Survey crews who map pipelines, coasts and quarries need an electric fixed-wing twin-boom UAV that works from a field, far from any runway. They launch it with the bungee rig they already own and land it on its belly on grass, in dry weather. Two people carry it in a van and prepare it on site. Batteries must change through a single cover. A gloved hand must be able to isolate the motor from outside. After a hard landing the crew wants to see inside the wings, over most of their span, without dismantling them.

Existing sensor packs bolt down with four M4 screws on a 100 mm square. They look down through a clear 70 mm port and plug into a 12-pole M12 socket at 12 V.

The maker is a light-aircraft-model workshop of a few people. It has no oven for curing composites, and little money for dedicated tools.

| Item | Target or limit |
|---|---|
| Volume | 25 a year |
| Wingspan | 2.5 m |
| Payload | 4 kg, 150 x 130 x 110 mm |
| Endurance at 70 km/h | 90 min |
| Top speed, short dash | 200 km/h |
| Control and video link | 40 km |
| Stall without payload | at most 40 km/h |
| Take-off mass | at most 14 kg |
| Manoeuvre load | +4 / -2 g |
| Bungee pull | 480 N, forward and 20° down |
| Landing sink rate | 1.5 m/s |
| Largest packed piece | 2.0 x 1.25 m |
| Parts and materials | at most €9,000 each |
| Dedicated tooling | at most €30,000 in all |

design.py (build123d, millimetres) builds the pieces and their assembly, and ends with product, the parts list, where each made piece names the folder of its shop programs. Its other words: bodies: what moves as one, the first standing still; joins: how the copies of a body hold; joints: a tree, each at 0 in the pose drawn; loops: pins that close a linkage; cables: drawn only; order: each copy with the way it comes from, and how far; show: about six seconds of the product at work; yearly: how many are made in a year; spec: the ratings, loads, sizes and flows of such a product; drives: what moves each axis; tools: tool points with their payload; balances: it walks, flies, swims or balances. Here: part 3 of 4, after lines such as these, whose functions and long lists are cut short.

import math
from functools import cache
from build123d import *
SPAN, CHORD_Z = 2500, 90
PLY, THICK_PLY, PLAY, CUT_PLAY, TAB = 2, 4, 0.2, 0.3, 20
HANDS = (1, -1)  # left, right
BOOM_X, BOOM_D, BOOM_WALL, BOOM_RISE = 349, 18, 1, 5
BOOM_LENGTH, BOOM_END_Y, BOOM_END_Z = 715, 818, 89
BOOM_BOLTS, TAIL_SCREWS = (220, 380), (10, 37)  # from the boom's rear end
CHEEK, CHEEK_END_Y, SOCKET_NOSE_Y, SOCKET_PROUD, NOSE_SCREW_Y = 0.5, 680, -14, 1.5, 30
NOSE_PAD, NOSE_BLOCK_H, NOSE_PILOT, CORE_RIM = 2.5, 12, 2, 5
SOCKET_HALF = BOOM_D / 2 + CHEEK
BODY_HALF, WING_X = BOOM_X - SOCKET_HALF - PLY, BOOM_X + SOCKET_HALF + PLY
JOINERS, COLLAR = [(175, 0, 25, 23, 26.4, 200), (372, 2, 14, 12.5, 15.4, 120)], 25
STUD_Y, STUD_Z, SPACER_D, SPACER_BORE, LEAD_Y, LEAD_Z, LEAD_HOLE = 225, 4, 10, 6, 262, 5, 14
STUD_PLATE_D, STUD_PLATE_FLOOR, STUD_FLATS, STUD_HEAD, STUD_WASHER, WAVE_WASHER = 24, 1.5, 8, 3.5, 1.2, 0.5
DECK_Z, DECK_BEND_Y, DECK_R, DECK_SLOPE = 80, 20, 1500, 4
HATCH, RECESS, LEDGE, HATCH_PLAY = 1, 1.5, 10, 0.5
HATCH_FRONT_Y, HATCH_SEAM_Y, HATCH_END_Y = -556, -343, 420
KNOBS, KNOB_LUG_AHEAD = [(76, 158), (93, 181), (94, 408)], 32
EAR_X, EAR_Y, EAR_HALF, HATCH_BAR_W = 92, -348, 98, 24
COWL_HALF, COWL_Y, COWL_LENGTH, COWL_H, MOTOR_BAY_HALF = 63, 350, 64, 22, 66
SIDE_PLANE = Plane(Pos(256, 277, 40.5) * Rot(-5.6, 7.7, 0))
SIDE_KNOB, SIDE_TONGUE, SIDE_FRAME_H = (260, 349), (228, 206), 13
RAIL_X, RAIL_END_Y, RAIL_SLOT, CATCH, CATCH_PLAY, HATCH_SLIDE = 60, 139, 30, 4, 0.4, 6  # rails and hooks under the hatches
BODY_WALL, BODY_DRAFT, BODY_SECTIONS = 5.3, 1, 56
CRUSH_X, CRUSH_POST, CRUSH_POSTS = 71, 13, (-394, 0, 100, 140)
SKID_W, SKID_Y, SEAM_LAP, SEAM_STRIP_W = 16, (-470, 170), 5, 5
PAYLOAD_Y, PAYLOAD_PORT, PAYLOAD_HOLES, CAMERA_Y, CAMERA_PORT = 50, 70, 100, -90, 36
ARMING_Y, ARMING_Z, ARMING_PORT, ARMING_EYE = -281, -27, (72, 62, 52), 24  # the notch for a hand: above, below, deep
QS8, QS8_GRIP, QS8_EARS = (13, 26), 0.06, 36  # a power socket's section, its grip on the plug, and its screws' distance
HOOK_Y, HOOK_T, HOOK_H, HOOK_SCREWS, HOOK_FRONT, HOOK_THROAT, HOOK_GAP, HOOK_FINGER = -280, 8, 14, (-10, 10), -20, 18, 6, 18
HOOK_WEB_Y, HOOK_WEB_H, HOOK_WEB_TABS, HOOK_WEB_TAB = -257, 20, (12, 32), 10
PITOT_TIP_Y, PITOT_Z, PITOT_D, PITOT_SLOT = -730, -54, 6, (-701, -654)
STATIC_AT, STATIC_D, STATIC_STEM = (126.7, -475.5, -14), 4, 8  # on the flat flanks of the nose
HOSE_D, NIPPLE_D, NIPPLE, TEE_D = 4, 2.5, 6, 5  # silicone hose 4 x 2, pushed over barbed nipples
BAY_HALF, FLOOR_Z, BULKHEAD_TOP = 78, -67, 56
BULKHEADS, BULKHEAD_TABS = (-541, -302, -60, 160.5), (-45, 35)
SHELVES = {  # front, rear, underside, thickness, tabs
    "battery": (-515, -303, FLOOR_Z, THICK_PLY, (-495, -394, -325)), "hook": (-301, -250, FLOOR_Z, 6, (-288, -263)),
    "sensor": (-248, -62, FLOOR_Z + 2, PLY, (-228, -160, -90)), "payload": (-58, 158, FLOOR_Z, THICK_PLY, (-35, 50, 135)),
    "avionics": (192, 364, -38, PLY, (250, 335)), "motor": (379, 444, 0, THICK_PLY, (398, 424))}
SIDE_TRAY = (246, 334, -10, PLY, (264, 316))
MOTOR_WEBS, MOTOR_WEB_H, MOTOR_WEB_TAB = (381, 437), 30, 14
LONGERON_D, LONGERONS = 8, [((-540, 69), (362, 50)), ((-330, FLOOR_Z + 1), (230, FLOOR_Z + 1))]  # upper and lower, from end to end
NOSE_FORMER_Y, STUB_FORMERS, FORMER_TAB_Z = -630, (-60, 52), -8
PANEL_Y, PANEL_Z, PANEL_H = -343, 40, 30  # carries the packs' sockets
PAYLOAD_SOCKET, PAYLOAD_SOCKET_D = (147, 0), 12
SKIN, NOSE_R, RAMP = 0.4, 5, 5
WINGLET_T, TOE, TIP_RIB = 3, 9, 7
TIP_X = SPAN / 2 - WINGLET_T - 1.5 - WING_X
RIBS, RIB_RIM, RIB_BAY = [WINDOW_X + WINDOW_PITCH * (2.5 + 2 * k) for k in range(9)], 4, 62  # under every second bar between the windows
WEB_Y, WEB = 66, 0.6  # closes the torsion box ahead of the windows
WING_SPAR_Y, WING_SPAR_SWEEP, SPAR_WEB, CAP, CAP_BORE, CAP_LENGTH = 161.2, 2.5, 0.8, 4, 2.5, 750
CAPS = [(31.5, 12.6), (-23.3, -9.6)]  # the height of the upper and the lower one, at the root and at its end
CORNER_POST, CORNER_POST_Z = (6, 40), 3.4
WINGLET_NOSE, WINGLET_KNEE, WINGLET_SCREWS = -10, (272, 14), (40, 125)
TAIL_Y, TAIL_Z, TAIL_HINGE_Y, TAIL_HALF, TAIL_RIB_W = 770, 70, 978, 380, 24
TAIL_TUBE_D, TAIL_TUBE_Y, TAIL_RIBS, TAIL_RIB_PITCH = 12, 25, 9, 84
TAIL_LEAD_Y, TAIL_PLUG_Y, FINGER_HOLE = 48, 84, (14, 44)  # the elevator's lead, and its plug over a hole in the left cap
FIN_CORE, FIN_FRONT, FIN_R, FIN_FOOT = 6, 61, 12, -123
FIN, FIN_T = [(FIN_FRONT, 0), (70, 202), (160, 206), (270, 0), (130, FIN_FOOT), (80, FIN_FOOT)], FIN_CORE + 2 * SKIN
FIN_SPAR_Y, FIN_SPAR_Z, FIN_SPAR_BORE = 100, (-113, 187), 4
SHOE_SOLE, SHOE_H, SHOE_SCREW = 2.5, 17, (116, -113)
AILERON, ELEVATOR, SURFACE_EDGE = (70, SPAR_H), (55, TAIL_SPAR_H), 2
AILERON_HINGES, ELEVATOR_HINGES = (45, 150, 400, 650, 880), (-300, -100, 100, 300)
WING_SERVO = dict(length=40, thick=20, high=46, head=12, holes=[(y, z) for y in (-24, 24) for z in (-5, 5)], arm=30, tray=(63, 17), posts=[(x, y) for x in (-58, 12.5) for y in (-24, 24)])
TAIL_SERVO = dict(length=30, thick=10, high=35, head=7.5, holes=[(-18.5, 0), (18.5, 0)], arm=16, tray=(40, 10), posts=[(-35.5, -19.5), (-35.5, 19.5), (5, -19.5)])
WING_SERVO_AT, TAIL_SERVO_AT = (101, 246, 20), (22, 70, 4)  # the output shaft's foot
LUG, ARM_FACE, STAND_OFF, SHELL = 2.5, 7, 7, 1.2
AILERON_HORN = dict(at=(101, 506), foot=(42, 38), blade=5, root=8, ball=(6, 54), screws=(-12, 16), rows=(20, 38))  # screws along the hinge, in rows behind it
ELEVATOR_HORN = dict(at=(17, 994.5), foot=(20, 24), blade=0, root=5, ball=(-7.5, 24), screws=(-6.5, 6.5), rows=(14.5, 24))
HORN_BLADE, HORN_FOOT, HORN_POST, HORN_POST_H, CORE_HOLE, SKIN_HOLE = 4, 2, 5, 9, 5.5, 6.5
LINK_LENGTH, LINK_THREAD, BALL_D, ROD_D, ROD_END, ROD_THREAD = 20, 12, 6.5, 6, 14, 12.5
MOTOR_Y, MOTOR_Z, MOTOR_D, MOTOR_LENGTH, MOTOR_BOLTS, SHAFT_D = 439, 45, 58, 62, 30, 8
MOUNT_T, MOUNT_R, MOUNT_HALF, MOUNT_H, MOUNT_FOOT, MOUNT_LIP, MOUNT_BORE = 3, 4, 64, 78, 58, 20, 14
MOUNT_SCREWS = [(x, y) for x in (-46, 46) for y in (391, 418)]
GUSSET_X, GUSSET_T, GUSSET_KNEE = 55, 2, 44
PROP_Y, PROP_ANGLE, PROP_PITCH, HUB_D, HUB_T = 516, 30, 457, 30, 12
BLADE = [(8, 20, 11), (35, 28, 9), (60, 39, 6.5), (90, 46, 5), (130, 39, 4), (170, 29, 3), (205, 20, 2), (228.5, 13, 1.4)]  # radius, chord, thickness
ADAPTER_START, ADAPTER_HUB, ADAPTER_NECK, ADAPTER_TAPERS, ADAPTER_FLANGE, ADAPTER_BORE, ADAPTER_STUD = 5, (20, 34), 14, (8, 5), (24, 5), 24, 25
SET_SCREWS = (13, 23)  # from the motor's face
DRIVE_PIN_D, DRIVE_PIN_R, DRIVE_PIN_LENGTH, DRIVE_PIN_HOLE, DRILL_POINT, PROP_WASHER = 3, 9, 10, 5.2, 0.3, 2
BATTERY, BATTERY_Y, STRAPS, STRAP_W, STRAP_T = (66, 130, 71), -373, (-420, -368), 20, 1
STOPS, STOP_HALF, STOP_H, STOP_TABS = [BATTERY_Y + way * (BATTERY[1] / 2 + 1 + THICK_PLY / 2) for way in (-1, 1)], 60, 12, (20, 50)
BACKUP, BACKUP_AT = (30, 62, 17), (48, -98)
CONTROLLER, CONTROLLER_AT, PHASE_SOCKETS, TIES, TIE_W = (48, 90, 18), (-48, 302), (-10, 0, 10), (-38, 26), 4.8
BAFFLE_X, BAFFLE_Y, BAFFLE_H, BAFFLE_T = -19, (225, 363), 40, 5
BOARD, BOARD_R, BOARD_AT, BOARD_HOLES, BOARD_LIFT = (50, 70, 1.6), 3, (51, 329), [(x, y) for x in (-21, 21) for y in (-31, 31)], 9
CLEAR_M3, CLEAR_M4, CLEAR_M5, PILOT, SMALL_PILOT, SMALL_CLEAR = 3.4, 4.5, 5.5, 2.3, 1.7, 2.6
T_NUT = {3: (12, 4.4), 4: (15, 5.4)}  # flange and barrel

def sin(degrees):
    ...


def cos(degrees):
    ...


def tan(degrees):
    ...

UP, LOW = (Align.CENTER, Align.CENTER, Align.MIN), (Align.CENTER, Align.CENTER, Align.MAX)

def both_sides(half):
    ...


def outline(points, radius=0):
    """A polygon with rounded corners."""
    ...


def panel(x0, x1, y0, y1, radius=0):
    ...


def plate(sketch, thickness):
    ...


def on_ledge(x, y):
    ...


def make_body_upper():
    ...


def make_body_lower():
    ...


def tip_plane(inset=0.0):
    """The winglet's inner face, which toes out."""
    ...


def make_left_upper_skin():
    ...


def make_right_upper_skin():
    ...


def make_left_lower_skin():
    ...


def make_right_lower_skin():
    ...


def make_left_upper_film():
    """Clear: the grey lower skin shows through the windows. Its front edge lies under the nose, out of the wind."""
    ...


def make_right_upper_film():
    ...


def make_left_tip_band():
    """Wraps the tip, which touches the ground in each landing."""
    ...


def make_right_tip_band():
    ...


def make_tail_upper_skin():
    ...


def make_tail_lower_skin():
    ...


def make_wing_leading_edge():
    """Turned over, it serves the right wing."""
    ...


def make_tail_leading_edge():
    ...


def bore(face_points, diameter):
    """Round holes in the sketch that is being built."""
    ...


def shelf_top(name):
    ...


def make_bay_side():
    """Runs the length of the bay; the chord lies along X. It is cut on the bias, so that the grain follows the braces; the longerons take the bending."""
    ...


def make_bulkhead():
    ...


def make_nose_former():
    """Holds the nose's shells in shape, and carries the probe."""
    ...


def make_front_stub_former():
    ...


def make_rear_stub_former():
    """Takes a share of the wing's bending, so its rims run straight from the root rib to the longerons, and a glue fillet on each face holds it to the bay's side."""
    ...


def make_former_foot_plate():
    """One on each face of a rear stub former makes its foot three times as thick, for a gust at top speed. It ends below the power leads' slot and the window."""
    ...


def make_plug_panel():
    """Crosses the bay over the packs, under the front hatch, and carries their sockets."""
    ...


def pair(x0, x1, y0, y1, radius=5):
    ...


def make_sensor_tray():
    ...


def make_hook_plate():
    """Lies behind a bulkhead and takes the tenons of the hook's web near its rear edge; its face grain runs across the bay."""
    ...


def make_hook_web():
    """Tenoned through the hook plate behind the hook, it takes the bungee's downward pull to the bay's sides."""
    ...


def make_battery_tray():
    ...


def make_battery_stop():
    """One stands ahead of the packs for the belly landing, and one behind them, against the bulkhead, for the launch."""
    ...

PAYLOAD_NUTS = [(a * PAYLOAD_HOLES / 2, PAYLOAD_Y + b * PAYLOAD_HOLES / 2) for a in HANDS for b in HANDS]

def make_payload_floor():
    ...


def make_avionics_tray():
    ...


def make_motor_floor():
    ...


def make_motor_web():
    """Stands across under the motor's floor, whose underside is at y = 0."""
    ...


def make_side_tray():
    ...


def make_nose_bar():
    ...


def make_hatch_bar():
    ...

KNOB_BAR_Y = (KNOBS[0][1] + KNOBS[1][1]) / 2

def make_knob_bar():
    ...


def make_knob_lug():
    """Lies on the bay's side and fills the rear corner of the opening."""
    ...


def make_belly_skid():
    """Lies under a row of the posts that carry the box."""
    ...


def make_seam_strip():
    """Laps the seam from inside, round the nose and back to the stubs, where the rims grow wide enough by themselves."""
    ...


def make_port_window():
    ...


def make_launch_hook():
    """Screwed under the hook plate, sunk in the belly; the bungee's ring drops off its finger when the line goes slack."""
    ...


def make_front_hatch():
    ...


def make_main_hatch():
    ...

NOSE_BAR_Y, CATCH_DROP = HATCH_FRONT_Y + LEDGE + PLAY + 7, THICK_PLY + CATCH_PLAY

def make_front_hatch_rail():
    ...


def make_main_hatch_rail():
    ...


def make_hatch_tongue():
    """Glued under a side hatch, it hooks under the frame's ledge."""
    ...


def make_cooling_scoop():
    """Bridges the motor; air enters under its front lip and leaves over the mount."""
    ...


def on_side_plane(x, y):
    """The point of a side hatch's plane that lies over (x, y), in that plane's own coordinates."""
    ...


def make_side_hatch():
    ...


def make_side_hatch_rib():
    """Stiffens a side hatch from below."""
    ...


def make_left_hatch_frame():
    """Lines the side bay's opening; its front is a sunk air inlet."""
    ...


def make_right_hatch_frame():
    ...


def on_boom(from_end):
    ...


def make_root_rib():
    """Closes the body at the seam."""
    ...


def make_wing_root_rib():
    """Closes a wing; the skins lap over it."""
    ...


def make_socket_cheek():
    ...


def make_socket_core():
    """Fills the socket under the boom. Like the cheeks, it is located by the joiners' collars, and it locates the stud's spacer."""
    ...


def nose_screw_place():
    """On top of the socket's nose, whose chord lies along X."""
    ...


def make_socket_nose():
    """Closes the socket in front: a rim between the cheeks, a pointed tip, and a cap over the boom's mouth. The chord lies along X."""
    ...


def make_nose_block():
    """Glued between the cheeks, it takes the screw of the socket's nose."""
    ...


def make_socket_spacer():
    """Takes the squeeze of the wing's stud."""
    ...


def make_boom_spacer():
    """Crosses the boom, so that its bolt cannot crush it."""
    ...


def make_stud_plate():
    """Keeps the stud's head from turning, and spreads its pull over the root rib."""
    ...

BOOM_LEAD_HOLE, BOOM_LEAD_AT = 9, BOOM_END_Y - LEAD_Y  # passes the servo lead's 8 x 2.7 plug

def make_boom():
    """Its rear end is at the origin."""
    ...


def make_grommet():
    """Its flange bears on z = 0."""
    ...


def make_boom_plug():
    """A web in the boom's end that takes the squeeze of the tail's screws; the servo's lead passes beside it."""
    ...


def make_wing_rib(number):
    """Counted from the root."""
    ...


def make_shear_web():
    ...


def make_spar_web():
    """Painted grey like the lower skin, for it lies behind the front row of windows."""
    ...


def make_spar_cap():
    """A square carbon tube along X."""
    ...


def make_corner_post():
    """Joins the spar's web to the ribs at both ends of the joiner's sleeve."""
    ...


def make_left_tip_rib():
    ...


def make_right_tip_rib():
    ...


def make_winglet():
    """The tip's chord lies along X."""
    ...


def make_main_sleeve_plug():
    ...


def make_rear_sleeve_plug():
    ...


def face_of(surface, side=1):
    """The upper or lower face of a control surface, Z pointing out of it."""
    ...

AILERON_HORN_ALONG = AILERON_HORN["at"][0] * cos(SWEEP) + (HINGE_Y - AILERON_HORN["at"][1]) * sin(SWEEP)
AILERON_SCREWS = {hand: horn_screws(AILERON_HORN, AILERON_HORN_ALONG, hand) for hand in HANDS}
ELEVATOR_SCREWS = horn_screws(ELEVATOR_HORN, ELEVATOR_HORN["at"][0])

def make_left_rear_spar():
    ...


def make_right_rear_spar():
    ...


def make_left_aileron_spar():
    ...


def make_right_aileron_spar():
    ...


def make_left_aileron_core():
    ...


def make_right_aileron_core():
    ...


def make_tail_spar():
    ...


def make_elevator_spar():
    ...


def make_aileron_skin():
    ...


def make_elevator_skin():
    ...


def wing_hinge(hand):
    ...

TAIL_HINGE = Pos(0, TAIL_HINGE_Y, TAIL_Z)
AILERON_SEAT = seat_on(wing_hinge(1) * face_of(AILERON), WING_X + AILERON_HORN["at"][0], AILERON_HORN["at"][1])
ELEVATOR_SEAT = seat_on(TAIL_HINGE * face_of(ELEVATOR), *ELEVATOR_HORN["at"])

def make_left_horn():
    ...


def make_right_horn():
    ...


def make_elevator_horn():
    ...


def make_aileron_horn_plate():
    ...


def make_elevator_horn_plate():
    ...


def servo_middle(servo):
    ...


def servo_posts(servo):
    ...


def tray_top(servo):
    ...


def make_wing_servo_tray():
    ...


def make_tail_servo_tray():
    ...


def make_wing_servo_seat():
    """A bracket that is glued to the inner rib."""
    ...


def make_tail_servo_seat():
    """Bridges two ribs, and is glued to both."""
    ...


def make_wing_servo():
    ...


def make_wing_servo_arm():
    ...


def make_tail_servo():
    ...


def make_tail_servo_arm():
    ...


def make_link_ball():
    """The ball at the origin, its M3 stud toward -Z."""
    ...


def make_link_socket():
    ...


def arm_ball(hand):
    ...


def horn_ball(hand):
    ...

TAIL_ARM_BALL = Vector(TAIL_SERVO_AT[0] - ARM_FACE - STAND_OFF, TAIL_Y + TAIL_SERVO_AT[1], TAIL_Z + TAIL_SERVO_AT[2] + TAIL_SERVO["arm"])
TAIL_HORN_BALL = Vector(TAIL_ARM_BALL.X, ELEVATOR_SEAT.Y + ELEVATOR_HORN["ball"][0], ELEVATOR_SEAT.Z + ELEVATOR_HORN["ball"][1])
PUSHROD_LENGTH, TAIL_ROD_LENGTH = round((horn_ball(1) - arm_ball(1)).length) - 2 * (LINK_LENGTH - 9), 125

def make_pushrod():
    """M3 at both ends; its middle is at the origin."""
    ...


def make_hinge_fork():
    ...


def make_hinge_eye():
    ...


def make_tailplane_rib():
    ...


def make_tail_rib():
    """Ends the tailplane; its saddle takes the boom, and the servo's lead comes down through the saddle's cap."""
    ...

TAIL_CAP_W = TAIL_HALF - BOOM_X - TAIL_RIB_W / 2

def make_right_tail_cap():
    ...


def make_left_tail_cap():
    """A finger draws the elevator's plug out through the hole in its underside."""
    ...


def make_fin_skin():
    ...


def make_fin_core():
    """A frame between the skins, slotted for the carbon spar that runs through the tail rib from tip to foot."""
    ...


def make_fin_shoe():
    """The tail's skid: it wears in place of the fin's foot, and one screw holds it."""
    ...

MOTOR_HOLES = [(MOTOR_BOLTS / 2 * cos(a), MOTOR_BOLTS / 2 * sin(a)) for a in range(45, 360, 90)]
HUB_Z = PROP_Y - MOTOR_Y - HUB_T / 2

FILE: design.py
def make_prop_adapter():
    """Reamed for the motor's shaft, whose end takes the thrust on the bore's floor; the M8 stud clamps the propeller, and two pins drive it."""
    (hub, hub_end), (flange, flange_t), end = ADAPTER_HUB, ADAPTER_FLANGE, HUB_Z + ADAPTER_STUD
    hub_end, bottom = ADAPTER_START + hub_end, ADAPTER_START + ADAPTER_BORE
    with BuildPart() as adapter:
        with BuildSketch(Plane.XZ):
            add(outline([(SHAFT_D / 2 + 0.5, ADAPTER_START), (hub / 2 - 0.5, ADAPTER_START), (hub / 2, ADAPTER_START + 0.5), (hub / 2, hub_end), (ADAPTER_NECK / 2, hub_end + ADAPTER_TAPERS[0]),
                         (ADAPTER_NECK / 2, HUB_Z - flange_t - ADAPTER_TAPERS[1]), (flange / 2, HUB_Z - flange_t), (flange / 2, HUB_Z), (4, HUB_Z), (4, end - 1), (3, end), (0, end),
                         (0, bottom), (SHAFT_D / 2, bottom), (SHAFT_D / 2, ADAPTER_START + 0.5)]))
        revolve(axis=Axis.Z)
        with Locations(*[(0, 0, z) for z in SET_SCREWS]):
            Cylinder(2, hub, rotation=(-90, 0, 0), align=UP, mode=Mode.SUBTRACT)
        with Locations(*[(hand * DRIVE_PIN_R, 0, HUB_Z) for hand in HANDS]):
            Cylinder(DRIVE_PIN_D / 2, DRIVE_PIN_HOLE, align=LOW, mode=Mode.SUBTRACT)
            with Locations((0, 0, -DRIVE_PIN_HOLE)):
                Cone(0, DRIVE_PIN_D / 2, DRILL_POINT * DRIVE_PIN_D, align=LOW, mode=Mode.SUBTRACT)
    return adapter.part


def make_propeller():
    """Right-handed; it pulls toward +Z."""
    with BuildPart() as blade:
        for radius, chord, thick in BLADE:
            twist = min(math.degrees(math.atan(PROP_PITCH / (2 * math.pi * radius))), 39) if radius > 10 else 0
            with BuildSketch(Plane.YZ.offset(radius)):
                with Locations((0.06 * chord * (radius > 10), 0)):
                    Ellipse(chord / 2, thick / 2, rotation=twist)
        loft()
    with BuildPart() as propeller:
        Cylinder(HUB_D / 2, HUB_T)
        with PolarLocations(0, 2):
            add(blade.part)
        Cylinder(4.03, 3 * HUB_T, mode=Mode.SUBTRACT)
        with Locations(*[(hand * DRIVE_PIN_R, 0) for hand in HANDS]):
            Cylinder((DRIVE_PIN_D + PLAY / 2) / 2, 3 * HUB_T, mode=Mode.SUBTRACT)
        with Locations(*[(0, 0, way * HUB_T) for way in HANDS]):
            Cylinder(HUB_D / 2 - 1, HUB_T, mode=Mode.SUBTRACT)
    return propeller.part


MOUNT_AXIS = MOTOR_Z - THICK_PLY  # over the foot's sole


def mount_windows():
    """In the upright, seen from behind, the sole at y = 0."""
    return pair(31, GUSSET_X - 5, 18, MOUNT_H - 18)


def mount_notch():
    """In the foot, under the motor."""
    return panel(-36, 36, -MOUNT_FOOT - 10, -16, 6)


def make_motor_mount():
    """A channel that opens forward: the foot, the upright whose inner face is at y = 0, and a lip over the motor."""
    with BuildPart() as mount:
        with BuildSketch(Plane.YZ) as channel:
            add(outline([(MOUNT_T - MOUNT_FOOT, 0), (MOUNT_T, 0), (MOUNT_T, MOUNT_H), (MOUNT_T - MOUNT_LIP, MOUNT_H), (MOUNT_T - MOUNT_LIP, MOUNT_H - MOUNT_T),
                         (0, MOUNT_H - MOUNT_T), (0, MOUNT_T), (MOUNT_T - MOUNT_FOOT, MOUNT_T)]))
            fillet([v for v in channel.vertices() if abs(v.X - MOUNT_T) < 0.01], MOUNT_R + MOUNT_T)
            fillet([v for v in channel.vertices() if abs(v.X) < 0.01], MOUNT_R)
        extrude(amount=MOUNT_HALF, both=True)
        with BuildSketch(Plane.XZ):
            add(mount_windows())
            with Locations((0, MOUNT_AXIS)):
                Circle(MOUNT_BORE / 2)
                with Locations(*MOTOR_HOLES):
                    Circle(CLEAR_M4 / 2)
        extrude(amount=MOUNT_T + 1, both=True, mode=Mode.SUBTRACT)
        with BuildSketch():
            add(mount_notch())
            with Locations(*[(x, y - MOTOR_Y) for x, y in MOUNT_SCREWS]):
                Circle(CLEAR_M4 / 2)
        extrude(amount=MOUNT_T, mode=Mode.SUBTRACT)
    return mount.part


def make_mount_gusset():
    """Welded into the channel, it ties foot, upright and lip together. The chord lies along X."""
    toe, lip, top = MOUNT_T - MOUNT_FOOT + 2, MOUNT_T - MOUNT_LIP + 1, MOUNT_H - MOUNT_T
    with BuildSketch() as gusset:
        add(outline([(toe, MOUNT_T), (-MOUNT_R, MOUNT_T), (0, MOUNT_T + MOUNT_R), (0, top - MOUNT_R), (-MOUNT_R, top), (lip, top), (lip, GUSSET_KNEE), (toe, MOUNT_T + 5)]))
        add(outline([(toe + 16, MOUNT_T + 7), (-7, MOUNT_T + 7), (-7, GUSSET_KNEE - 4)], 3), mode=Mode.SUBTRACT)
    return plate(gusset.sketch, GUSSET_T)


# ---------------------------------------------------------------- equipment
def make_servo_board():
    with BuildSketch() as board:
        RectangleRounded(*BOARD[:2], BOARD_R)
        bore(BOARD_HOLES, 3.2)
    return plate(board.sketch, BOARD[2])


def make_board_carrier():
    with BuildPart() as carrier:
        with BuildSketch():
            RectangleRounded(BOARD[0] - 1, BOARD[1] - 1, 3.5)
            RectangleRounded(BOARD[0] - 15, BOARD[1] - 15, 3, mode=Mode.SUBTRACT)
        extrude(amount=SHELL)
        with Locations(*BOARD_HOLES):
            Cylinder(3.2, BOARD_LIFT, align=UP)
            Cylinder(PILOT / 2, BOARD_LIFT, align=UP, mode=Mode.SUBTRACT)
    return carrier.part


def make_damping_pad():
    with BuildSketch() as pad:
        RectangleRounded(42, 90, 5)
        RectangleRounded(24, 70, 5, mode=Mode.SUBTRACT)
    return plate(pad.sketch, 4)


def make_baffle():
    """Keeps the controller's heat and its fan's wash off the autopilot."""
    with BuildSketch() as wall:
        add(panel(*BAFFLE_Y, 0, BAFFLE_H))
        fillet(wall.vertices().group_by(Axis.Y)[-1], 8)
    return plate(wall.sketch, BAFFLE_T)


def unit(wide, long, high, *tops):
    """A cased unit that stands on z = 0, with blocks (x, y, wide, long, high) on its lid: plugs, fins or a sensor."""
    with BuildPart() as case:
        extrude(panel(-wide / 2, wide / 2, -long / 2, long / 2, 2), amount=high)
        for x, y, *size in tops:
            with Locations((x, y, high)):
                Box(*size, align=UP)
    return case.part


def make_battery():
    with BuildPart() as pack:
        Box(*BATTERY, align=UP)
        fillet(pack.edges().filter_by(Axis.Y), 3)
    return pack.part


def strap(half, top, wide):
    """Round what it holds and under the tray, whose underside is at z = 0."""
    with BuildPart() as band:
        with BuildSketch(Plane.XZ):
            add(panel(-half - STRAP_T, half + STRAP_T, -STRAP_T, top + STRAP_T, STRAP_T))
            add(panel(-half, half, 0, top), mode=Mode.SUBTRACT)
        extrude(amount=wide / 2, both=True)
    return band.part


def make_battery_strap():
    return strap(BATTERY[0], THICK_PLY + BATTERY[2], STRAP_W)


def make_backup_strap():
    return strap(BACKUP[0] / 2, PLY + BACKUP[2], STRAP_W)


def make_controller_tie():
    return strap(CONTROLLER[0] / 2, PLY + CONTROLLER[2], TIE_W)


def make_backup_battery():
    return unit(*BACKUP)


def make_controller_plug():
    return unit(26, 56, 13, (0, 0, 14, 10, 1))


def make_main_fuse():
    return unit(42, 16, 12, (0, 0, 16, 12, 1))


def make_power_selector():
    return unit(36, 44, 10, (0, 16, 30, 8, 5), (0, -16, 30, 8, 5))


def make_motor_controller():
    """Fins under a fan, and at the rear three bullet sockets for the motor's leads."""
    return unit(*CONTROLLER, *[(x, -6, 2, 52, 6) for x in range(-21, 22, 6)], (0, -6, 32, 32, 14), *[(x, 38, 8, 8, 10) for x in PHASE_SOCKETS])


def make_servo_regulator():
    return unit(30, 48, 11, *[(x, 0, 2, 30, 3) for x in range(-10, 11, 5)])


def make_avionics_regulator():
    return unit(22, 30, 9)


def make_autopilot():
    return unit(44, 94, 16, (0, 0, 38, 38, 15), (0, -34, 36, 16, 3), (0, 34, 36, 16, 3))


def power_socket(flange, flange_z, holes=()):
    """Its flange bears on z = 0; its mouth points to +Z."""
    with BuildPart() as socket:
        Box(*QS8, 16, align=LOW)
        Box(*QS8, 12, align=UP)
        with BuildSketch(Plane.XY.offset(flange_z)):
            Rectangle(*flange)
            for spot in holes:
                bore([spot], CLEAR_M3)
        extrude(amount=2)
        with Locations((0, 0, -2)):
            Box(QS8[0] - 3, QS8[1] - 3, 14, align=UP, mode=Mode.SUBTRACT)
    return socket.part


def make_arming_socket():
    return power_socket((QS8[0] + 8, QS8[1] + 8), -2)


def make_battery_socket():
    return power_socket((QS8[0] + 4, QS8_EARS + 9), 0, [(0, way * QS8_EARS / 2) for way in HANDS])


def power_plug_body(grip):
    """As it sits in its socket."""
    with BuildPart() as plug:
        with Locations((0, 0, -2)):
            Box(QS8[0] - 3 + QS8_GRIP, QS8[1] - 3, 14, align=UP)
        with Locations((0, 0, 12)):
            Box(*QS8, grip, align=UP)
    return plug.part


def make_battery_plug():
    return power_plug_body(24)


def make_arming_plug():
    """Its loop of cable closes the motor's circuit, and takes a finger."""
    with BuildPart() as plug:
        add(power_plug_body(10))
        with BuildSketch(Plane.YZ):
            with Locations((0, 20 + ARMING_EYE / 2)):
                RectangleRounded(ARMING_EYE + 12, ARMING_EYE + 12, 9)
                RectangleRounded(ARMING_EYE, ARMING_EYE, 4, mode=Mode.SUBTRACT)
        extrude(amount=3, both=True)
    return plug.part


def make_pull_tab():
    """Webbing round the arming plug's loop; it trails outside along the flank, for a gloved hand."""
    bar = 20 + ARMING_EYE
    with BuildPart() as tab:
        with BuildSketch(Plane.XZ):
            add(panel(-3 - STRAP_T, 3 + STRAP_T, bar - STRAP_T, bar + 6 + STRAP_T, STRAP_T))
            add(outline([(0, bar + 6), (65, bar + 12), (65, bar + 12 + STRAP_T), (0, bar + 6 + STRAP_T)]))
            add(panel(-3, 3, bar, bar + 6), mode=Mode.SUBTRACT)
        extrude(amount=7.5, both=True)
    return tab.part


def make_payload_socket():
    """Its flange bears on z = 0, inside the bay."""
    with BuildPart() as socket:
        Cylinder(PAYLOAD_SOCKET_D / 2, 10, align=LOW)
        Cylinder(8, 2, align=UP)
        Cylinder(7, 9, align=UP)
        with Locations((0, 0, 2)):
            Cylinder(6, 7, align=UP, mode=Mode.SUBTRACT)
    return socket.part


def make_satellite_receiver():
    with BuildPart() as puck:
        Cylinder(28, 15, align=UP)
        fillet(puck.edges().sort_by(Axis.Z)[-1], 4)
    return puck.part


def make_radio():
    return unit(70, 48, 14, *[(0, y, 56, 2, 3) for y in range(-18, 19, 6)])


def make_aerial():
    return unit(95, 10, 6)


def make_servo_plug():
    """The socket, with the end of the 8 x 2.7 plug that stands out of it."""
    with BuildPart() as coupling:
        with Locations((3, 0)):
            Box(16, 10, 4, align=UP)
        with Locations((0, 0, 2)):
            Box(22, 8, 2.7)
    return coupling.part


def nipple():
    """A barb for the hose, along +Z."""
    with BuildPart() as barb:
        Cylinder(NIPPLE_D / 2 - 0.2, NIPPLE / 2, align=UP)
        with Locations((0, 0, NIPPLE / 2)):
            Cone(NIPPLE_D / 2, NIPPLE_D / 2 - 0.4, NIPPLE / 2, align=UP)
        Cylinder(0.5, NIPPLE, align=UP, mode=Mode.SUBTRACT)
    return barb.part


SENSOR_PORTS = [(-7, y, PITOT_Z - shelf_top("battery")) for y in (-3, 3)]  # total and static pressure

def make_airspeed_sensor():
    barb = nipple()
    with BuildPart() as sensor:
        add(unit(22, 26, 6, (0, 0, 14, 12, 6)))
        with Locations(*[Pos(port) * Rot(0, -90, 0) for port in SENSOR_PORTS]):
            add(barb)
    return sensor.part


def make_hose_tee():
    """Joins both static ports to the sensor; its branch points to -Y."""
    barb, ways = nipple(), (Rot(0, 90, 0), Rot(0, -90, 0), Rot(90, 0, 0))
    with BuildPart() as tee:
        Box(TEE_D, TEE_D, TEE_D)
        with Locations(*[way * Pos(0, 0, TEE_D / 2) for way in ways]):
            add(barb)
        with Locations(*ways):
            Cylinder(0.5, TEE_D, align=UP, mode=Mode.SUBTRACT)
    return tee.part


def make_camera():
    with BuildPart() as camera:
        add(unit(28, 28, 22))
        Cylinder(7, 8, align=LOW)
    return camera.part


PITOT_LENGTH = BULKHEADS[0] + 14 - PITOT_TIP_Y


def make_pitot_probe():
    barb = nipple()
    with BuildPart() as probe:
        Cylinder(PITOT_D / 2, PITOT_LENGTH, align=UP)
        fillet(probe.edges().sort_by(Axis.Z)[0], 1.8)
        Cylinder(0.8, PITOT_LENGTH, align=UP, mode=Mode.SUBTRACT)
        with Locations((0, 0, PITOT_LENGTH)):
            add(barb)
    return probe.part


def make_static_port():
    """Its flange bears on z = 0."""
    barb = nipple()
    with BuildPart() as port:
        Cone(6, 5, 0.6, align=UP)
        Cylinder(STATIC_D / 2, STATIC_STEM, align=LOW)
        Cylinder(0.5, 2 * STATIC_STEM, mode=Mode.SUBTRACT)
        with Locations(Pos(0, 0, -STATIC_STEM) * Rot(180, 0, 0)):
            add(barb)
    return port.part


# ---------------------------------------------------------------- standard parts
def tube(outside, inside, length):
    with BuildPart() as pipe:
        Cylinder(outside / 2, length, align=UP)
        Cylinder(inside / 2, length, align=UP, mode=Mode.SUBTRACT)
    return pipe.part


def stud_or_insert(outside, inside, length):
    """Hangs from z = 0."""
    with BuildPart() as part:
        Cylinder(outside / 2, length, align=LOW)
        if inside:
            Cylinder(inside / 2, length, align=LOW, mode=Mode.SUBTRACT)
        else:
            chamfer(part.edges().sort_by(Axis.Z)[0], 0.12 * outside)
    return part.part


def make_drive_pin():
    with BuildPart() as pin:
        Cylinder(DRIVE_PIN_D / 2, DRIVE_PIN_LENGTH, align=UP)
        chamfer(pin.edges().filter_by(GeomType.CIRCLE), 0.3)
    return pin.part


def make_set_screw():
    with BuildPart() as grub:
        add(stud_or_insert(4, 0, 6))
        with BuildSketch():
            RegularPolygon(1, 6, major_radius=False)
        extrude(amount=-2.3, mode=Mode.SUBTRACT)
    return grub.part


def screw(d, length, head, high, key, dome=0.0):
    with BuildPart() as part:
        Cylinder(head / 2, high, align=UP)
        chamfer(part.edges().sort_by(Axis.Z)[-1], dome or d / 12)
        Cylinder(d / 2, length, align=LOW)
        with BuildSketch(Plane.XY.offset(high)):
            RegularPolygon(key / 2, 6, major_radius=False)
        extrude(amount=-0.55 * high, mode=Mode.SUBTRACT)
    return part.part


def hexagon(d, flats, high, collar=0.0):
    with BuildPart() as nut:
        with BuildSketch():
            RegularPolygon(flats / 2, 6, major_radius=False)
        extrude(amount=high)
        if collar:
            Cylinder(0.47 * flats, high + collar, align=UP)
        Cylinder(d / 2, high + collar, align=UP, mode=Mode.SUBTRACT)
    return nut.part


def make_wing_stud():
    with BuildPart() as bolt:
        with BuildSketch():
            RegularPolygon(STUD_FLATS / 2, 6, major_radius=False)
        extrude(amount=STUD_HEAD)
        Cylinder(2.5, 35, align=LOW)
    return bolt.part


def make_wing_nut():
    with BuildPart() as nut:
        Cone(5, 4, 6.5, align=UP)
        with BuildSketch(Plane.XZ):
            add(outline(both_sides([(4, 2.3), (12.5, 11.5), (8.5, 13), (3, 6)])))
        extrude(amount=1, both=True)
        Cylinder(2.5, 13, align=UP, mode=Mode.SUBTRACT)
    return nut.part


def t_nut(d):
    """Its flange bears on z = 0, its barrel stands in the plywood."""
    flange, barrel = T_NUT[d]
    with BuildPart() as nut:
        Cylinder(flange / 2, 1, align=LOW)
        Cylinder(barrel / 2, THICK_PLY - PLAY, align=UP)
        Cylinder(d / 2, 4 * THICK_PLY, mode=Mode.SUBTRACT)
    return nut.part


def make_thumb_screw():
    with BuildPart() as knob:
        with BuildSketch(Plane.XY.offset(3)):
            Circle(9)
            with PolarLocations(9.6, 12):
                Circle(1.3, mode=Mode.SUBTRACT)
        extrude(amount=6)
        Cylinder(5, 3, align=UP)
        Cylinder(2, 8, align=LOW)
    return knob.part


# ---------------------------------------------------------------- where things stand
AIR = Pos(0, 0, CHORD_Z)
X, Y, Z = Vector(1, 0, 0), Vector(0, 1, 0), Vector(0, 0, 1)


def at(x, y, z):
    return AIR * Pos(x, y, z)


def facing(spot, way):
    """For a screw, nut or tube: its Z points that way."""
    return AIR * Plane(spot, z_dir=way).location


def upright(x, thick, hand=1, y=0, z=0):
    """For a flat piece that stands fore and aft, its inner face x from the middle."""
    return at(x if hand > 0 else -x - thick, y, z) * Plane.YZ.location


def handed(place, hand):
    """The same place on the right side, for a piece that is symmetric in its X."""
    plane, flip = Plane(place), lambda v: Vector(-v.X, v.Y, v.Z)
    return place if hand > 0 else Plane(flip(plane.origin), x_dir=-flip(plane.x_dir), z_dir=flip(plane.z_dir)).location


def turned_over(thick, hand):
    return Pos() if hand > 0 else Pos(0, 0, thick) * Rot(0, 180, 0)


def wing(hand):
    return at(hand * WING_X, 0, 0)


def aileron(hand):
    return AIR * wing_hinge(hand)


def wing_servo(hand):
    return handed(wing(1) * Pos(WING_SERVO_AT), hand) * turned_over(0, hand)


def boom(hand):
    return at(hand * BOOM_X, BOOM_END_Y, BOOM_END_Z) * Rot(BOOM_RISE, 0, 0)


def side_hatch(hand, spot=None):
    return handed(AIR * SIDE_PLANE.location * (Pos(*on_side_plane(*spot)) if spot else Pos()), hand)


def winglet(hand):
    return handed(wing(1) * Pos(TIP_X, 0, 0) * Rot(0, 0, TOE), hand) * upright(0, WINGLET_T, hand, z=-CHORD_Z)


def nose_screw(hand):
    return upright(BOOM_X, 0, hand) * nose_screw_place()


def skin_places(place, surface, hand=1):
    return [place * face_of(surface, side) * Pos(0, 0, -SKIN) * turned_over(SKIN, hand * side) for side in HANDS]


def longeron(level, hand):
    (y0, z0), (y1, z1) = LONGERONS[level]
    return facing((hand * (BAY_HALF + PLY + LONGERON_D / 2), y0, z0), (0, y1 - y0, z1 - z0))


def across(y, thick, z=0):
    """For a flat piece that stands across the body, its middle at y."""
    return at(0, y + thick / 2, z) * Plane.XZ.location


def on_spar(hand, x=0, aft=0, z=0, rise=0):
    """Along a wing's spar, from the middle of its web; X points outboard."""
    return wing(hand) * Pos(0, WING_SPAR_Y, 0) * Rot(0, 0, 90 - hand * (90 + WING_SPAR_SWEEP)) * Pos(x, hand * aft, z) * Rot(0, -rise, 0)


def cap_place(level, hand):
    root, end = CAPS[level]
    return on_spar(hand, CUT_PLAY, (SPAR_WEB + CAP) / 2, root, math.degrees(math.asin((end - root) / CAP_LENGTH)))


def post_places(hand):
    """Ahead of the web at the root rib, and behind it on both sides of the rib at the joiner's end."""
    half, off = CORNER_POST[0] / 2, (SPAR_WEB + CORNER_POST[0]) / 2
    spots = [(half, -off), *[(RIBS[1] + way * (PLY / 2 + half), off) for way in (-1, 1)]]
    return [on_spar(hand, (x + math.copysign(half, x - RIBS[1] * (aft > 0)) * sin(WING_SPAR_SWEEP)) / cos(WING_SPAR_SWEEP) - aft * tan(WING_SPAR_SWEEP), aft, CORNER_POST_Z) for x, aft in spots]


def on_fin(hand, x=0):
    """A fin's own plane, moved x across from its middle."""
    return at(hand * BOOM_X + x, TAIL_Y, TAIL_Z) * Plane.YZ.location


def rib_place(number, hand):
    return upright(WING_X + RIBS[number] - PLY / 2, PLY, hand)


def wing_tray(hand):
    return wing_servo(hand) * Pos(0, (1 - hand) * servo_middle(WING_SERVO), 0) * Rot(90 - 90 * hand, 0, 0)


def tray_screws(place, servo):
    return [place * Pos(x, y, tray_top(servo)) for x, y in servo_posts(servo)]


def lug_screws(place, servo):
    return [place * Pos(-servo["head"] - LUG, servo_middle(servo) + y, z) * Rot(0, -90, 0) for y, z in servo["holes"]]


TAIL, ELEVATOR_PLACE = at(0, TAIL_Y, TAIL_Z), AIR * TAIL_HINGE
TAIL_SERVO_PLACE = TAIL * Pos(TAIL_SERVO_AT) * Rot(0, 0, 180)
MOTOR = at(0, MOTOR_Y, MOTOR_Z) * Rot(-90, 0, 0)
ROTOR = MOTOR * Rot(0, 0, 180 + PROP_ANGLE)  # X runs along the blades
ARMING = AIR * Plane((-BAY_HALF, ARMING_Y, ARMING_Z), x_dir=Y, z_dir=-X).location
BATTERY_SOCKETS = [AIR * Plane((hand * BATTERY[0] / 2, PANEL_Y - THICK_PLY / 2, PANEL_Z), x_dir=Z, z_dir=-Y).location for hand in HANDS]
PAYLOAD_PLACE, SHOE_HALF = facing((-BAY_HALF, *PAYLOAD_SOCKET), X), (FIN_T + PLAY) / 2 + SHELL
HINGE_PLACES = [*[aileron(hand) * Pos(hand * s, 0, 0) for hand in HANDS for s in AILERON_HINGES], *[ELEVATOR_PLACE * Pos(s, 0, 0) for s in ELEVATOR_HINGES]]
LINKS = [(arm_ball(1), horn_ball(1), X), (arm_ball(-1), horn_ball(-1), -X), (TAIL_ARM_BALL, TAIL_HORN_BALL, -X)]
LINK_ENDS = [AIR * Plane(a, x_dir=b - a, z_dir=way).location for arm, horn_end, way in LINKS for a, b in ((arm, horn_end), (horn_end, arm))]
KNOB_PLACES = [AIR * on_ledge(hand * x, y) for x, y in KNOBS for hand in HANDS]
MOUNT_PLACES = [at(x, y, 0) for x, y in MOUNT_SCREWS]
LEDGE_Z, SENSOR_Z, AVIONICS_Z, SIDE_Z = DECK_Z - RECESS, shelf_top("sensor"), shelf_top("avionics"), SIDE_TRAY[2] + PLY
UNITS = {  # where the equipment stands
    "fuse": (20, -228, SENSOR_Z), "selector": (0, -170, SENSOR_Z), "backup": (*BACKUP_AT, SENSOR_Z), "controller plug": (-50, -186, SENSOR_Z), "payload regulator": (-45, -82, SENSOR_Z),
    "controller": (*CONTROLLER_AT, AVIONICS_Z), "autopilot": (48, 240, AVIONICS_Z + 4), "servo regulator": (4, 338, AVIONICS_Z), "avionics regulator": (0, 292, AVIONICS_Z),
    "board": (*BOARD_AT, AVIONICS_Z + BOARD_LIFT), "satellite": (245, 304, SIDE_Z), "radio": (-240, 304, SIDE_Z), "camera": (0, CAMERA_Y, SENSOR_Z),
    "airspeed": (45, -501, shelf_top("battery")), "tee": (0, STATIC_AT[1], shelf_top("battery") + TEE_D / 2)}
ROOT_PLUGS, TAIL_PLUG = [(295, 255, SIDE_Z), (-295, 255, SIDE_Z), (295, 269, SIDE_Z)], (TAIL_HALF - SHELL, TAIL_Y + TAIL_PLUG_Y, TAIL_Z)
AERIALS = [((BAY_HALF, -262, 10), Z), ((BAY_HALF, -150, -12), Y)]  # one upright, one fore and aft, far from the carbon joiners

if __name__ == "__main__":
    bay_side, bulkhead, side_tray, motor_web, knob_lug = make_bay_side(), make_bulkhead(), make_side_tray(), make_motor_web(), make_knob_lug()
    skid, battery_stop, static_port, gusset, foot_plate = make_belly_skid(), make_battery_stop(), make_static_port(), make_mount_gusset(), make_former_foot_plate()
    formers, battery_socket, battery_plug, regulator = (make_front_stub_former(), make_rear_stub_former()), make_battery_socket(), make_battery_plug(), make_avionics_regulator()
    side_lid, tongue, thumb_screw = make_side_hatch(), make_hatch_tongue(), make_thumb_screw()
    cheek, socket_core, socket_nose, spacer, boom_tube = make_socket_cheek(), make_socket_core(), make_socket_nose(), make_socket_spacer(), make_boom()
    boom_plug, boom_spacer, nose_block, stud_plate, seat = make_boom_plug(), make_boom_spacer(), make_nose_block(), make_stud_plate(), make_wing_servo_seat()
    front_rail, main_rail, side_rib = make_front_hatch_rail(), make_main_hatch_rail(), make_side_hatch_rib()
    body_rib, wing_root_rib, ribs = make_root_rib(), make_wing_root_rib(), [make_wing_rib(number) for number in range(len(RIBS))]
    web, leading_edge, plugs, fence = make_shear_web(), make_wing_leading_edge(), (make_main_sleeve_plug(), make_rear_sleeve_plug()), make_winglet()
    spar_web, spar_cap, corner_post = make_spar_web(), make_spar_cap(), make_corner_post()
    tail_rib, tailplane_rib, fin_core, fin_skin, shoe = make_tail_rib(), make_tailplane_rib(), make_fin_core(), make_fin_skin(), make_fin_shoe()
    aileron_skin, elevator_skin, hinge_fork, hinge_eye = make_aileron_skin(), make_elevator_skin(), make_hinge_fork(), make_hinge_eye()
    servo, arm, tray, backing = make_wing_servo(), make_wing_servo_arm(), make_wing_servo_tray(), make_aileron_horn_plate()
    ball, socket, pushrod, jam_nut = make_link_ball(), make_link_socket(), make_pushrod(), hexagon(3, 5.5, 2.4)
    battery, battery_strap, tie, servo_plug, aerial = make_battery(), make_battery_strap(), make_controller_tie(), make_servo_plug(), make_aerial()
    longerons, fin_spar = [tube(LONGERON_D, LONGERON_D - 1.5, round(math.dist(*ends))) for ends in LONGERONS], tube(FIN_CORE, FIN_SPAR_BORE, FIN_SPAR_Z[1] - FIN_SPAR_Z[0])
    joiners = [tube(d, bore_d, 2 * (WING_X + reach) - 1) for _, _, d, bore_d, _, reach in JOINERS]
    collars = [tube(sleeve, d + PLAY, COLLAR) for _, _, d, _, sleeve, _ in JOINERS]
    wing_sleeves = [tube(sleeve, d + PLAY, reach + 2 * PLY) for _, _, d, _, sleeve, reach in JOINERS]
    m3_t_nut, m4_t_nut, m3_nut, m3_insert, m4_insert = t_nut(3), t_nut(4), hexagon(3, 5.5, 2.4, 1.6), stud_or_insert(4, 3, 6), stud_or_insert(5, 4, 6)
    m3_long, m3_short, m4_cap, set_screw = screw(3, 25, 5.7, 1.65, 2, 1.2), screw(3, 6, 5.7, 1.65, 2, 1.2), screw(4, 8, 7, 4, 3), make_set_screw()
    small_screw, pan_screw, hook_screw, m4_washer = screw(2.2, 9.5, 4.2, 1.8, 1.5, 0.7), screw(2.9, 9.5, 5.5, 2.4, 2, 1), screw(4, 16, 7, 4, 3), tube(9, 4.3, 0.8)
    drive_pin, m3_medium = make_drive_pin(), screw(3, 16, 5.7, 1.65, 2, 1.2)
    stud, wing_nut, m5_washer, wave_washer = make_wing_stud(), make_wing_nut(), tube(15, 5.3, STUD_WASHER), tube(10, 5.3, WAVE_WASHER)
    assembly = Compound(children=[
        AIR * make_body_lower(),  # Body lower-1
        AIR * make_body_upper(),  # Body upper-1
        *[upright(BAY_HALF, PLY, hand) * bay_side for hand in HANDS],  # Bay side
        *[across(y, PLY) * bulkhead for y in BULKHEADS],  # Bulkhead
        across(NOSE_FORMER_Y, PLY) * make_nose_former(),  # Nose former-1
        *[across(STUB_FORMERS[0], PLY) * turned_over(PLY, hand) * formers[0] for hand in HANDS],  # Front stub former
        *[across(STUB_FORMERS[1], PLY) * turned_over(PLY, hand) * formers[1] for hand in HANDS],  # Rear stub former
        *[across(STUB_FORMERS[1] + way * PLY, PLY) * turned_over(PLY, hand) * foot_plate for hand in HANDS for way in (-1, 1)],  # Former foot plate
        across(PANEL_Y, THICK_PLY, PANEL_Z) * make_plug_panel(),  # Plug panel-1
        across(HOOK_WEB_Y, THICK_PLY, shelf_top("hook")) * make_hook_web(),  # Hook web-1
        at(0, 0, SHELVES["sensor"][2]) * make_sensor_tray(),  # Sensor tray-1
        at(0, 0, SHELVES["hook"][2]) * make_hook_plate(),  # Hook plate-1
        at(0, 0, SHELVES["battery"][2]) * make_battery_tray(),  # Battery tray-1
        *[across(y, THICK_PLY, shelf_top("battery")) * battery_stop for y in STOPS],  # Battery stop
        at(0, 0, SHELVES["payload"][2]) * make_payload_floor(),  # Payload floor-1
        at(0, 0, SHELVES["avionics"][2]) * make_avionics_tray(),  # Avionics tray-1
        at(0, 0, SHELVES["motor"][2]) * make_motor_floor(),  # Motor floor-1
        *[across(y, THICK_PLY, SHELVES["motor"][2]) * motor_web for y in MOTOR_WEBS],  # Motor web
        *[at(0, 0, SIDE_TRAY[2]) * turned_over(PLY, hand) * side_tray for hand in HANDS],  # Side tray
        *[longeron(0, hand) * longerons[0] for hand in HANDS],  # Upper longeron
        *[longeron(1, hand) * longerons[1] for hand in HANDS],  # Lower longeron
        *[facing((hand * (WING_X - PLY), *JOINERS[0][:2]), -hand * X) * collars[0] for hand in HANDS],  # Main collar
        *[facing((hand * (WING_X - PLY), *JOINERS[1][:2]), -hand * X) * collars[1] for hand in HANDS],  # Rear collar
        facing((0.5 - WING_X - JOINERS[0][5], *JOINERS[0][:2]), X) * joiners[0],  # Main joiner-1
        facing((0.5 - WING_X - JOINERS[1][5], *JOINERS[1][:2]), X) * joiners[1],  # Rear joiner-1
        *[upright(BODY_HALF, PLY, hand) * body_rib for hand in HANDS],  # Root rib
        at(0, 0, -SEAM_LAP) * make_seam_strip(),  # Seam strip-1
        at(0, NOSE_BAR_Y, LEDGE_Z - THICK_PLY) * make_nose_bar(),  # Nose bar-1
        at(0, HATCH_SEAM_Y, LEDGE_Z - THICK_PLY) * make_hatch_bar(),  # Hatch bar-1
        AIR * on_ledge(0, KNOB_BAR_Y) * Pos(0, 0, -THICK_PLY) * make_knob_bar(),  # Knob bar-1
        *[place * Pos(0, 0, -THICK_PLY) * knob_lug for place in KNOB_PLACES[4:]],  # Knob lug
        *[place * Pos(0, 0, -THICK_PLY) * m4_t_nut for place in KNOB_PLACES],  # M4 T-nut
        *[place * m4_t_nut for place in MOUNT_PLACES + [at(x, y, FLOOR_Z) for x, y in PAYLOAD_NUTS]],  # M4 T-nut
        *[at(hand * EAR_X, EAR_Y, LEDGE_Z - THICK_PLY) * m3_t_nut for hand in HANDS],  # M3 T-nut
        *[at(hand * CRUSH_X, 0, -CHORD_Z) * skid for hand in HANDS],  # Belly skid
        at(0, PAYLOAD_Y, 1 + BODY_WALL - CHORD_Z) * make_port_window(),  # Port window-1
        upright(-HOOK_T / 2, HOOK_T, 1, HOOK_Y, FLOOR_Z) * make_launch_hook(),  # Launch hook-1
        *[at(0, HOOK_Y + y, shelf_top("hook")) * m4_washer for y in HOOK_SCREWS],  # Hook washer
        *[at(0, HOOK_Y + y, shelf_top("hook") + 0.8) * hook_screw for y in HOOK_SCREWS],  # Hook screw, thread lock
        at(0, 0, LEDGE_Z) * make_front_hatch(),  # Front hatch-1
        AIR * make_main_hatch(),  # Main hatch-1
        AIR * on_ledge(0, COWL_Y) * Pos(0, 0, HATCH) * make_cooling_scoop(),  # Cooling scoop-1
        *[side_hatch(hand) * turned_over(HATCH, hand) * side_lid for hand in HANDS],  # Side hatch
        AIR * make_left_hatch_frame(),  # Left hatch frame-1
        AIR * make_right_hatch_frame(),  # Right hatch frame-1
        *[upright(RAIL_X, PLY, hand) * front_rail for hand in HANDS],  # Front hatch rail
        *[upright(RAIL_X, PLY, hand) * main_rail for hand in HANDS],  # Main hatch rail
        *[side_hatch(hand) * Pos(0, 0, -THICK_PLY) * turned_over(THICK_PLY, hand) * side_rib for hand in HANDS],  # Side hatch rib
        *[side_hatch(hand, SIDE_TONGUE) * tongue for hand in HANDS],  # Hatch tongue
        *[side_hatch(hand, SIDE_KNOB) * m4_insert for hand in HANDS],  # M4 insert
        *[place * Pos(0, 0, HATCH) * thumb_screw for place in KNOB_PLACES + [side_hatch(hand, SIDE_KNOB) for hand in HANDS]],  # Thumb screw
        *[at(hand * EAR_X, EAR_Y, LEDGE_Z + HATCH) * m3_short for hand in HANDS],  # Hatch screw, nylon patch
        *[upright(x, CHEEK, hand) * cheek for x in (BOOM_X - SOCKET_HALF, BOOM_X + BOOM_D / 2) for hand in HANDS],  # Socket cheek
        *[upright(BOOM_X - BOOM_D / 2, BOOM_D, hand) * socket_core for hand in HANDS],  # Socket core
        *[upright(BOOM_X, 0, hand) * socket_nose for hand in HANDS],  # Socket nose
        *[nose_screw(hand) * Pos(0, 0, -NOSE_PAD) * nose_block for hand in HANDS],  # Nose block
        *[nose_screw(hand) * Pos(0, 0, PLAY) * pan_screw for hand in HANDS],  # Nose screw
        *[upright(BOOM_X - BOOM_D / 2, BOOM_D, hand, STUD_Y, STUD_Z) * spacer for hand in HANDS],  # Socket spacer
        *[boom(hand) * boom_tube for hand in HANDS],  # Boom
        *[boom(hand) * boom_plug for hand in HANDS],  # Boom plug
        *[boom(hand) * Pos(-BOOM_D / 2, -s, 0) * Rot(0, 90, 0) * boom_spacer for s in BOOM_BOLTS for hand in HANDS],  # Boom spacer
        boom(1) * Pos(0, -BOOM_LEAD_AT, -BOOM_D / 2) * make_grommet(),  # Grommet-1
        *[facing((hand * (BOOM_X + SOCKET_HALF), *on_boom(s)), hand * X) * m3_long for s in BOOM_BOLTS for hand in HANDS],  # Boom screw
        *[boom(hand) * Pos(0, -s, BOOM_D / 2) * m3_long for s in TAIL_SCREWS for hand in HANDS],  # Tail screw, thread lock
        *[facing((hand * (BOOM_X - SOCKET_HALF), *on_boom(s)), -hand * X) * m3_nut for s in BOOM_BOLTS for hand in HANDS],  # Boom nut
        wing(1) * make_left_lower_skin(),  # Left lower skin-1
        wing(1) * make_left_upper_skin(),  # Left upper skin-1
        wing(-1) * make_right_lower_skin(),  # Right lower skin-1
        wing(-1) * make_right_upper_skin(),  # Right upper skin-1
        *[upright(WING_X - PLY, PLY, hand) * wing_root_rib for hand in HANDS],  # Wing root rib
        *[rib_place(0, hand) * ribs[0] for hand in HANDS],  # Wing rib A
        *[rib_place(1, hand) * ribs[1] for hand in HANDS],  # Wing rib B
        *[rib_place(2, hand) * ribs[2] for hand in HANDS],  # Wing rib C
        *[rib_place(3, hand) * ribs[3] for hand in HANDS],  # Wing rib D
        *[rib_place(4, hand) * ribs[4] for hand in HANDS],  # Wing rib E
        *[rib_place(5, hand) * ribs[5] for hand in HANDS],  # Wing rib F
        *[rib_place(6, hand) * ribs[6] for hand in HANDS],  # Wing rib G
        *[rib_place(7, hand) * ribs[7] for hand in HANDS],  # Wing rib H
        *[rib_place(8, hand) * ribs[8] for hand in HANDS],  # Wing rib I
        *[at(hand * WING_X, WEB_Y + WEB / 2, 0) * Plane.XZ.location * turned_over(WEB, hand) * web for hand in HANDS],  # Shear web
        *[wing(hand) * turned_over(0, hand) * leading_edge for hand in HANDS],  # Wing leading edge
        wing(1) * make_left_tip_rib(),  # Left tip rib-1
        wing(-1) * make_right_tip_rib(),  # Right tip rib-1
        *[on_spar(hand) * Plane.XZ.location * Pos(0, 0, -SPAR_WEB / 2) * spar_web for hand in HANDS],  # Spar web
        *[cap_place(level, hand) * spar_cap for hand in HANDS for level in range(len(CAPS))],  # Spar cap
        *[place * corner_post for hand in HANDS for place in post_places(hand)],  # Corner post
        *[facing((hand * (WING_X - PLY), *JOINERS[0][:2]), hand * X) * wing_sleeves[0] for hand in HANDS],  # Main wing sleeve
        *[facing((hand * (WING_X - PLY), *JOINERS[1][:2]), hand * X) * wing_sleeves[1] for hand in HANDS],  # Rear wing sleeve
        *[upright(WING_X + JOINERS[0][5], PLY, hand, *JOINERS[0][:2]) * plugs[0] for hand in HANDS],  # Main sleeve plug
        *[upright(WING_X + JOINERS[1][5], PLY, hand, *JOINERS[1][:2]) * plugs[1] for hand in HANDS],  # Rear sleeve plug
        *[facing((hand * WING_X, STUD_Y, STUD_Z), hand * X) * stud_plate for hand in HANDS],  # Stud plate
        *[facing((hand * (WING_X + STUD_PLATE_FLOOR), STUD_Y, STUD_Z), hand * X) * stud for hand in HANDS],  # Wing stud
        *[facing((hand * BODY_HALF, STUD_Y, STUD_Z), -hand * X) * m5_washer for hand in HANDS],  # Stud washer
        *[facing((hand * (BODY_HALF - STUD_WASHER), STUD_Y, STUD_Z), -hand * X) * wave_washer for hand in HANDS],  # Wave washer
        *[facing((hand * (BODY_HALF - STUD_WASHER - WAVE_WASHER), STUD_Y, STUD_Z), -hand * X) * wing_nut for hand in HANDS],  # Wing nut
        wing(1) * make_left_upper_film(),  # Left upper film-1
        wing(-1) * make_right_upper_film(),  # Right upper film-1
        wing(1) * make_left_tip_band(),  # Left tip band-1
        wing(-1) * make_right_tip_band(),  # Right tip band-1
        *[winglet(hand) * fence for hand in HANDS],  # Winglet
        *[handed(wing(1) * tip_plane(-WINGLET_T).location * Pos(s, 0, 0), hand) * pan_screw for s in WINGLET_SCREWS for hand in HANDS],  # Winglet screw
        aileron(1) * make_left_rear_spar(),  # Left rear spar-1
        aileron(-1) * make_right_rear_spar(),  # Right rear spar-1
        aileron(1) * make_left_aileron_spar(),  # Left aileron spar-1
        aileron(-1) * make_right_aileron_spar(),  # Right aileron spar-1
        aileron(1) * make_left_aileron_core(),  # Left aileron core-1
        aileron(-1) * make_right_aileron_core(),  # Right aileron core-1
        *[place * aileron_skin for hand in HANDS for place in skin_places(aileron(hand), AILERON, hand)],  # Aileron skin
        *[place * hinge_fork for place in HINGE_PLACES],  # Hinge fork
        *[place * hinge_eye for place in HINGE_PLACES],  # Hinge eye
        at(*AILERON_SEAT) * make_left_horn(),  # Left horn-1
        handed(at(*AILERON_SEAT), -1) * make_right_horn(),  # Right horn-1
        at(*ELEVATOR_SEAT) * make_elevator_horn(),  # Elevator horn-1
        *[aileron(hand) * Pos(hand * (AILERON_HORN_ALONG + sum(AILERON_HORN["screws"]) / 2), 0, 0) * backing for hand in HANDS],  # Aileron horn plate
        ELEVATOR_PLACE * Pos(ELEVATOR_HORN["at"][0], 0, 0) * make_elevator_horn_plate(),  # Elevator horn plate-1
        *[aileron(hand) * face_of(AILERON) * Pos(x, y, HORN_FOOT) * small_screw for hand in HANDS for x, y in AILERON_SCREWS[hand]],  # Horn screw
        *[ELEVATOR_PLACE * face_of(ELEVATOR) * Pos(x, y, HORN_FOOT) * small_screw for x, y in ELEVATOR_SCREWS],  # Horn screw
        *[wing_tray(hand) * seat for hand in HANDS],  # Wing servo seat
        *[wing_tray(hand) * tray for hand in HANDS],  # Wing servo tray
        *[wing_servo(hand) * servo for hand in HANDS],  # Wing servo

        *[wing_servo(hand) * Rot(90 - 90 * hand, 0, 0) * arm for hand in HANDS],  # Wing servo arm
        TAIL_SERVO_PLACE * make_tail_servo_seat(),  # Tail servo seat-1
        TAIL_SERVO_PLACE * make_tail_servo_tray(),  # Tail servo tray-1
        TAIL_SERVO_PLACE * make_tail_servo(),  # Tail servo-1
        TAIL_SERVO_PLACE * make_tail_servo_arm(),  # Tail servo arm-1
        *[place * small_screw for hand in HANDS for place in lug_screws(wing_servo(hand), WING_SERVO)],  # Servo screw
        *[place * small_screw for place in lug_screws(TAIL_SERVO_PLACE, TAIL_SERVO)],  # Servo screw
        *[place * small_screw for hand in HANDS for place in tray_screws(wing_tray(hand), WING_SERVO)],  # Tray screw
        *[place * small_screw for place in tray_screws(TAIL_SERVO_PLACE, TAIL_SERVO)],  # Tray screw
        *[place * ball for place in LINK_ENDS],  # Link ball
        *[place * socket for place in LINK_ENDS],  # Link socket
        *[place * Pos(0, 0, -STAND_OFF - HORN_BLADE) * Rot(180, 0, 0) * m3_nut for place in LINK_ENDS],  # Link nut
        *[place * Pos(LINK_LENGTH, 0, 0) * Rot(0, 90, 0) * jam_nut for place in LINK_ENDS],  # Jam nut
        *[facing((a + b) / 2, b - a) * pushrod for a, b, _ in LINKS[:2]],  # Pushrod
        facing((TAIL_ARM_BALL + TAIL_HORN_BALL) / 2, TAIL_HORN_BALL - TAIL_ARM_BALL) * Pos(0, 0, TAIL_ROD_LENGTH / 2) * stud_or_insert(3, 0, TAIL_ROD_LENGTH),  # Elevator rod-1
        TAIL * make_tail_lower_skin(),  # Tail lower skin-1
        TAIL * make_tail_upper_skin(),  # Tail upper skin-1
        *[upright((k - TAIL_RIBS // 2) * TAIL_RIB_PITCH - PLY / 2, PLY, 1, TAIL_Y, TAIL_Z) * tailplane_rib for k in range(TAIL_RIBS)],  # Tailplane rib
        TAIL * make_tail_leading_edge(),  # Tail leading edge-1
        facing((2 - TAIL_HALF, TAIL_Y + TAIL_TUBE_Y, TAIL_Z), X) * tube(TAIL_TUBE_D, TAIL_TUBE_D - 1.5, 2 * TAIL_HALF - 4),  # Tail tube-1
        *[TAIL * Pos(hand * BOOM_X, 0, 0) * tail_rib for hand in HANDS],  # Tail rib
        *[boom(hand) * Pos(0, -s, -BOOM_D / 2) * m3_insert for s in TAIL_SCREWS for hand in HANDS],  # M3 insert
        TAIL * Pos(TAIL_HALF - TAIL_CAP_W, 0, 0) * make_left_tail_cap(),  # Left tail cap-1
        TAIL * Pos(TAIL_CAP_W - TAIL_HALF, 0, 0) * make_right_tail_cap(),  # Right tail cap-1
        *[on_fin(hand, -FIN_CORE / 2) * fin_core for hand in HANDS],  # Fin core
        *[on_fin(hand, way * hand * (FIN_CORE + SKIN) / 2 - SKIN / 2) * fin_skin for hand in HANDS for way in (-1, 1)],  # Fin skin
        *[TAIL * Pos(hand * BOOM_X, FIN_SPAR_Y, FIN_SPAR_Z[0]) * fin_spar for hand in HANDS],  # Fin spar
        *[on_fin(hand) * shoe for hand in HANDS],  # Fin shoe
        *[on_fin(hand, hand * SHOE_HALF) * Pos(SHOE_SCREW) * turned_over(0, hand) * m3_medium for hand in HANDS],  # Shoe screw
        *[on_fin(hand, -hand * SHOE_HALF) * Pos(SHOE_SCREW) * turned_over(0, -hand) * m3_nut for hand in HANDS],  # Shoe nut
        ELEVATOR_PLACE * make_tail_spar(),  # Tail spar-1
        ELEVATOR_PLACE * make_elevator_spar(),  # Elevator spar-1
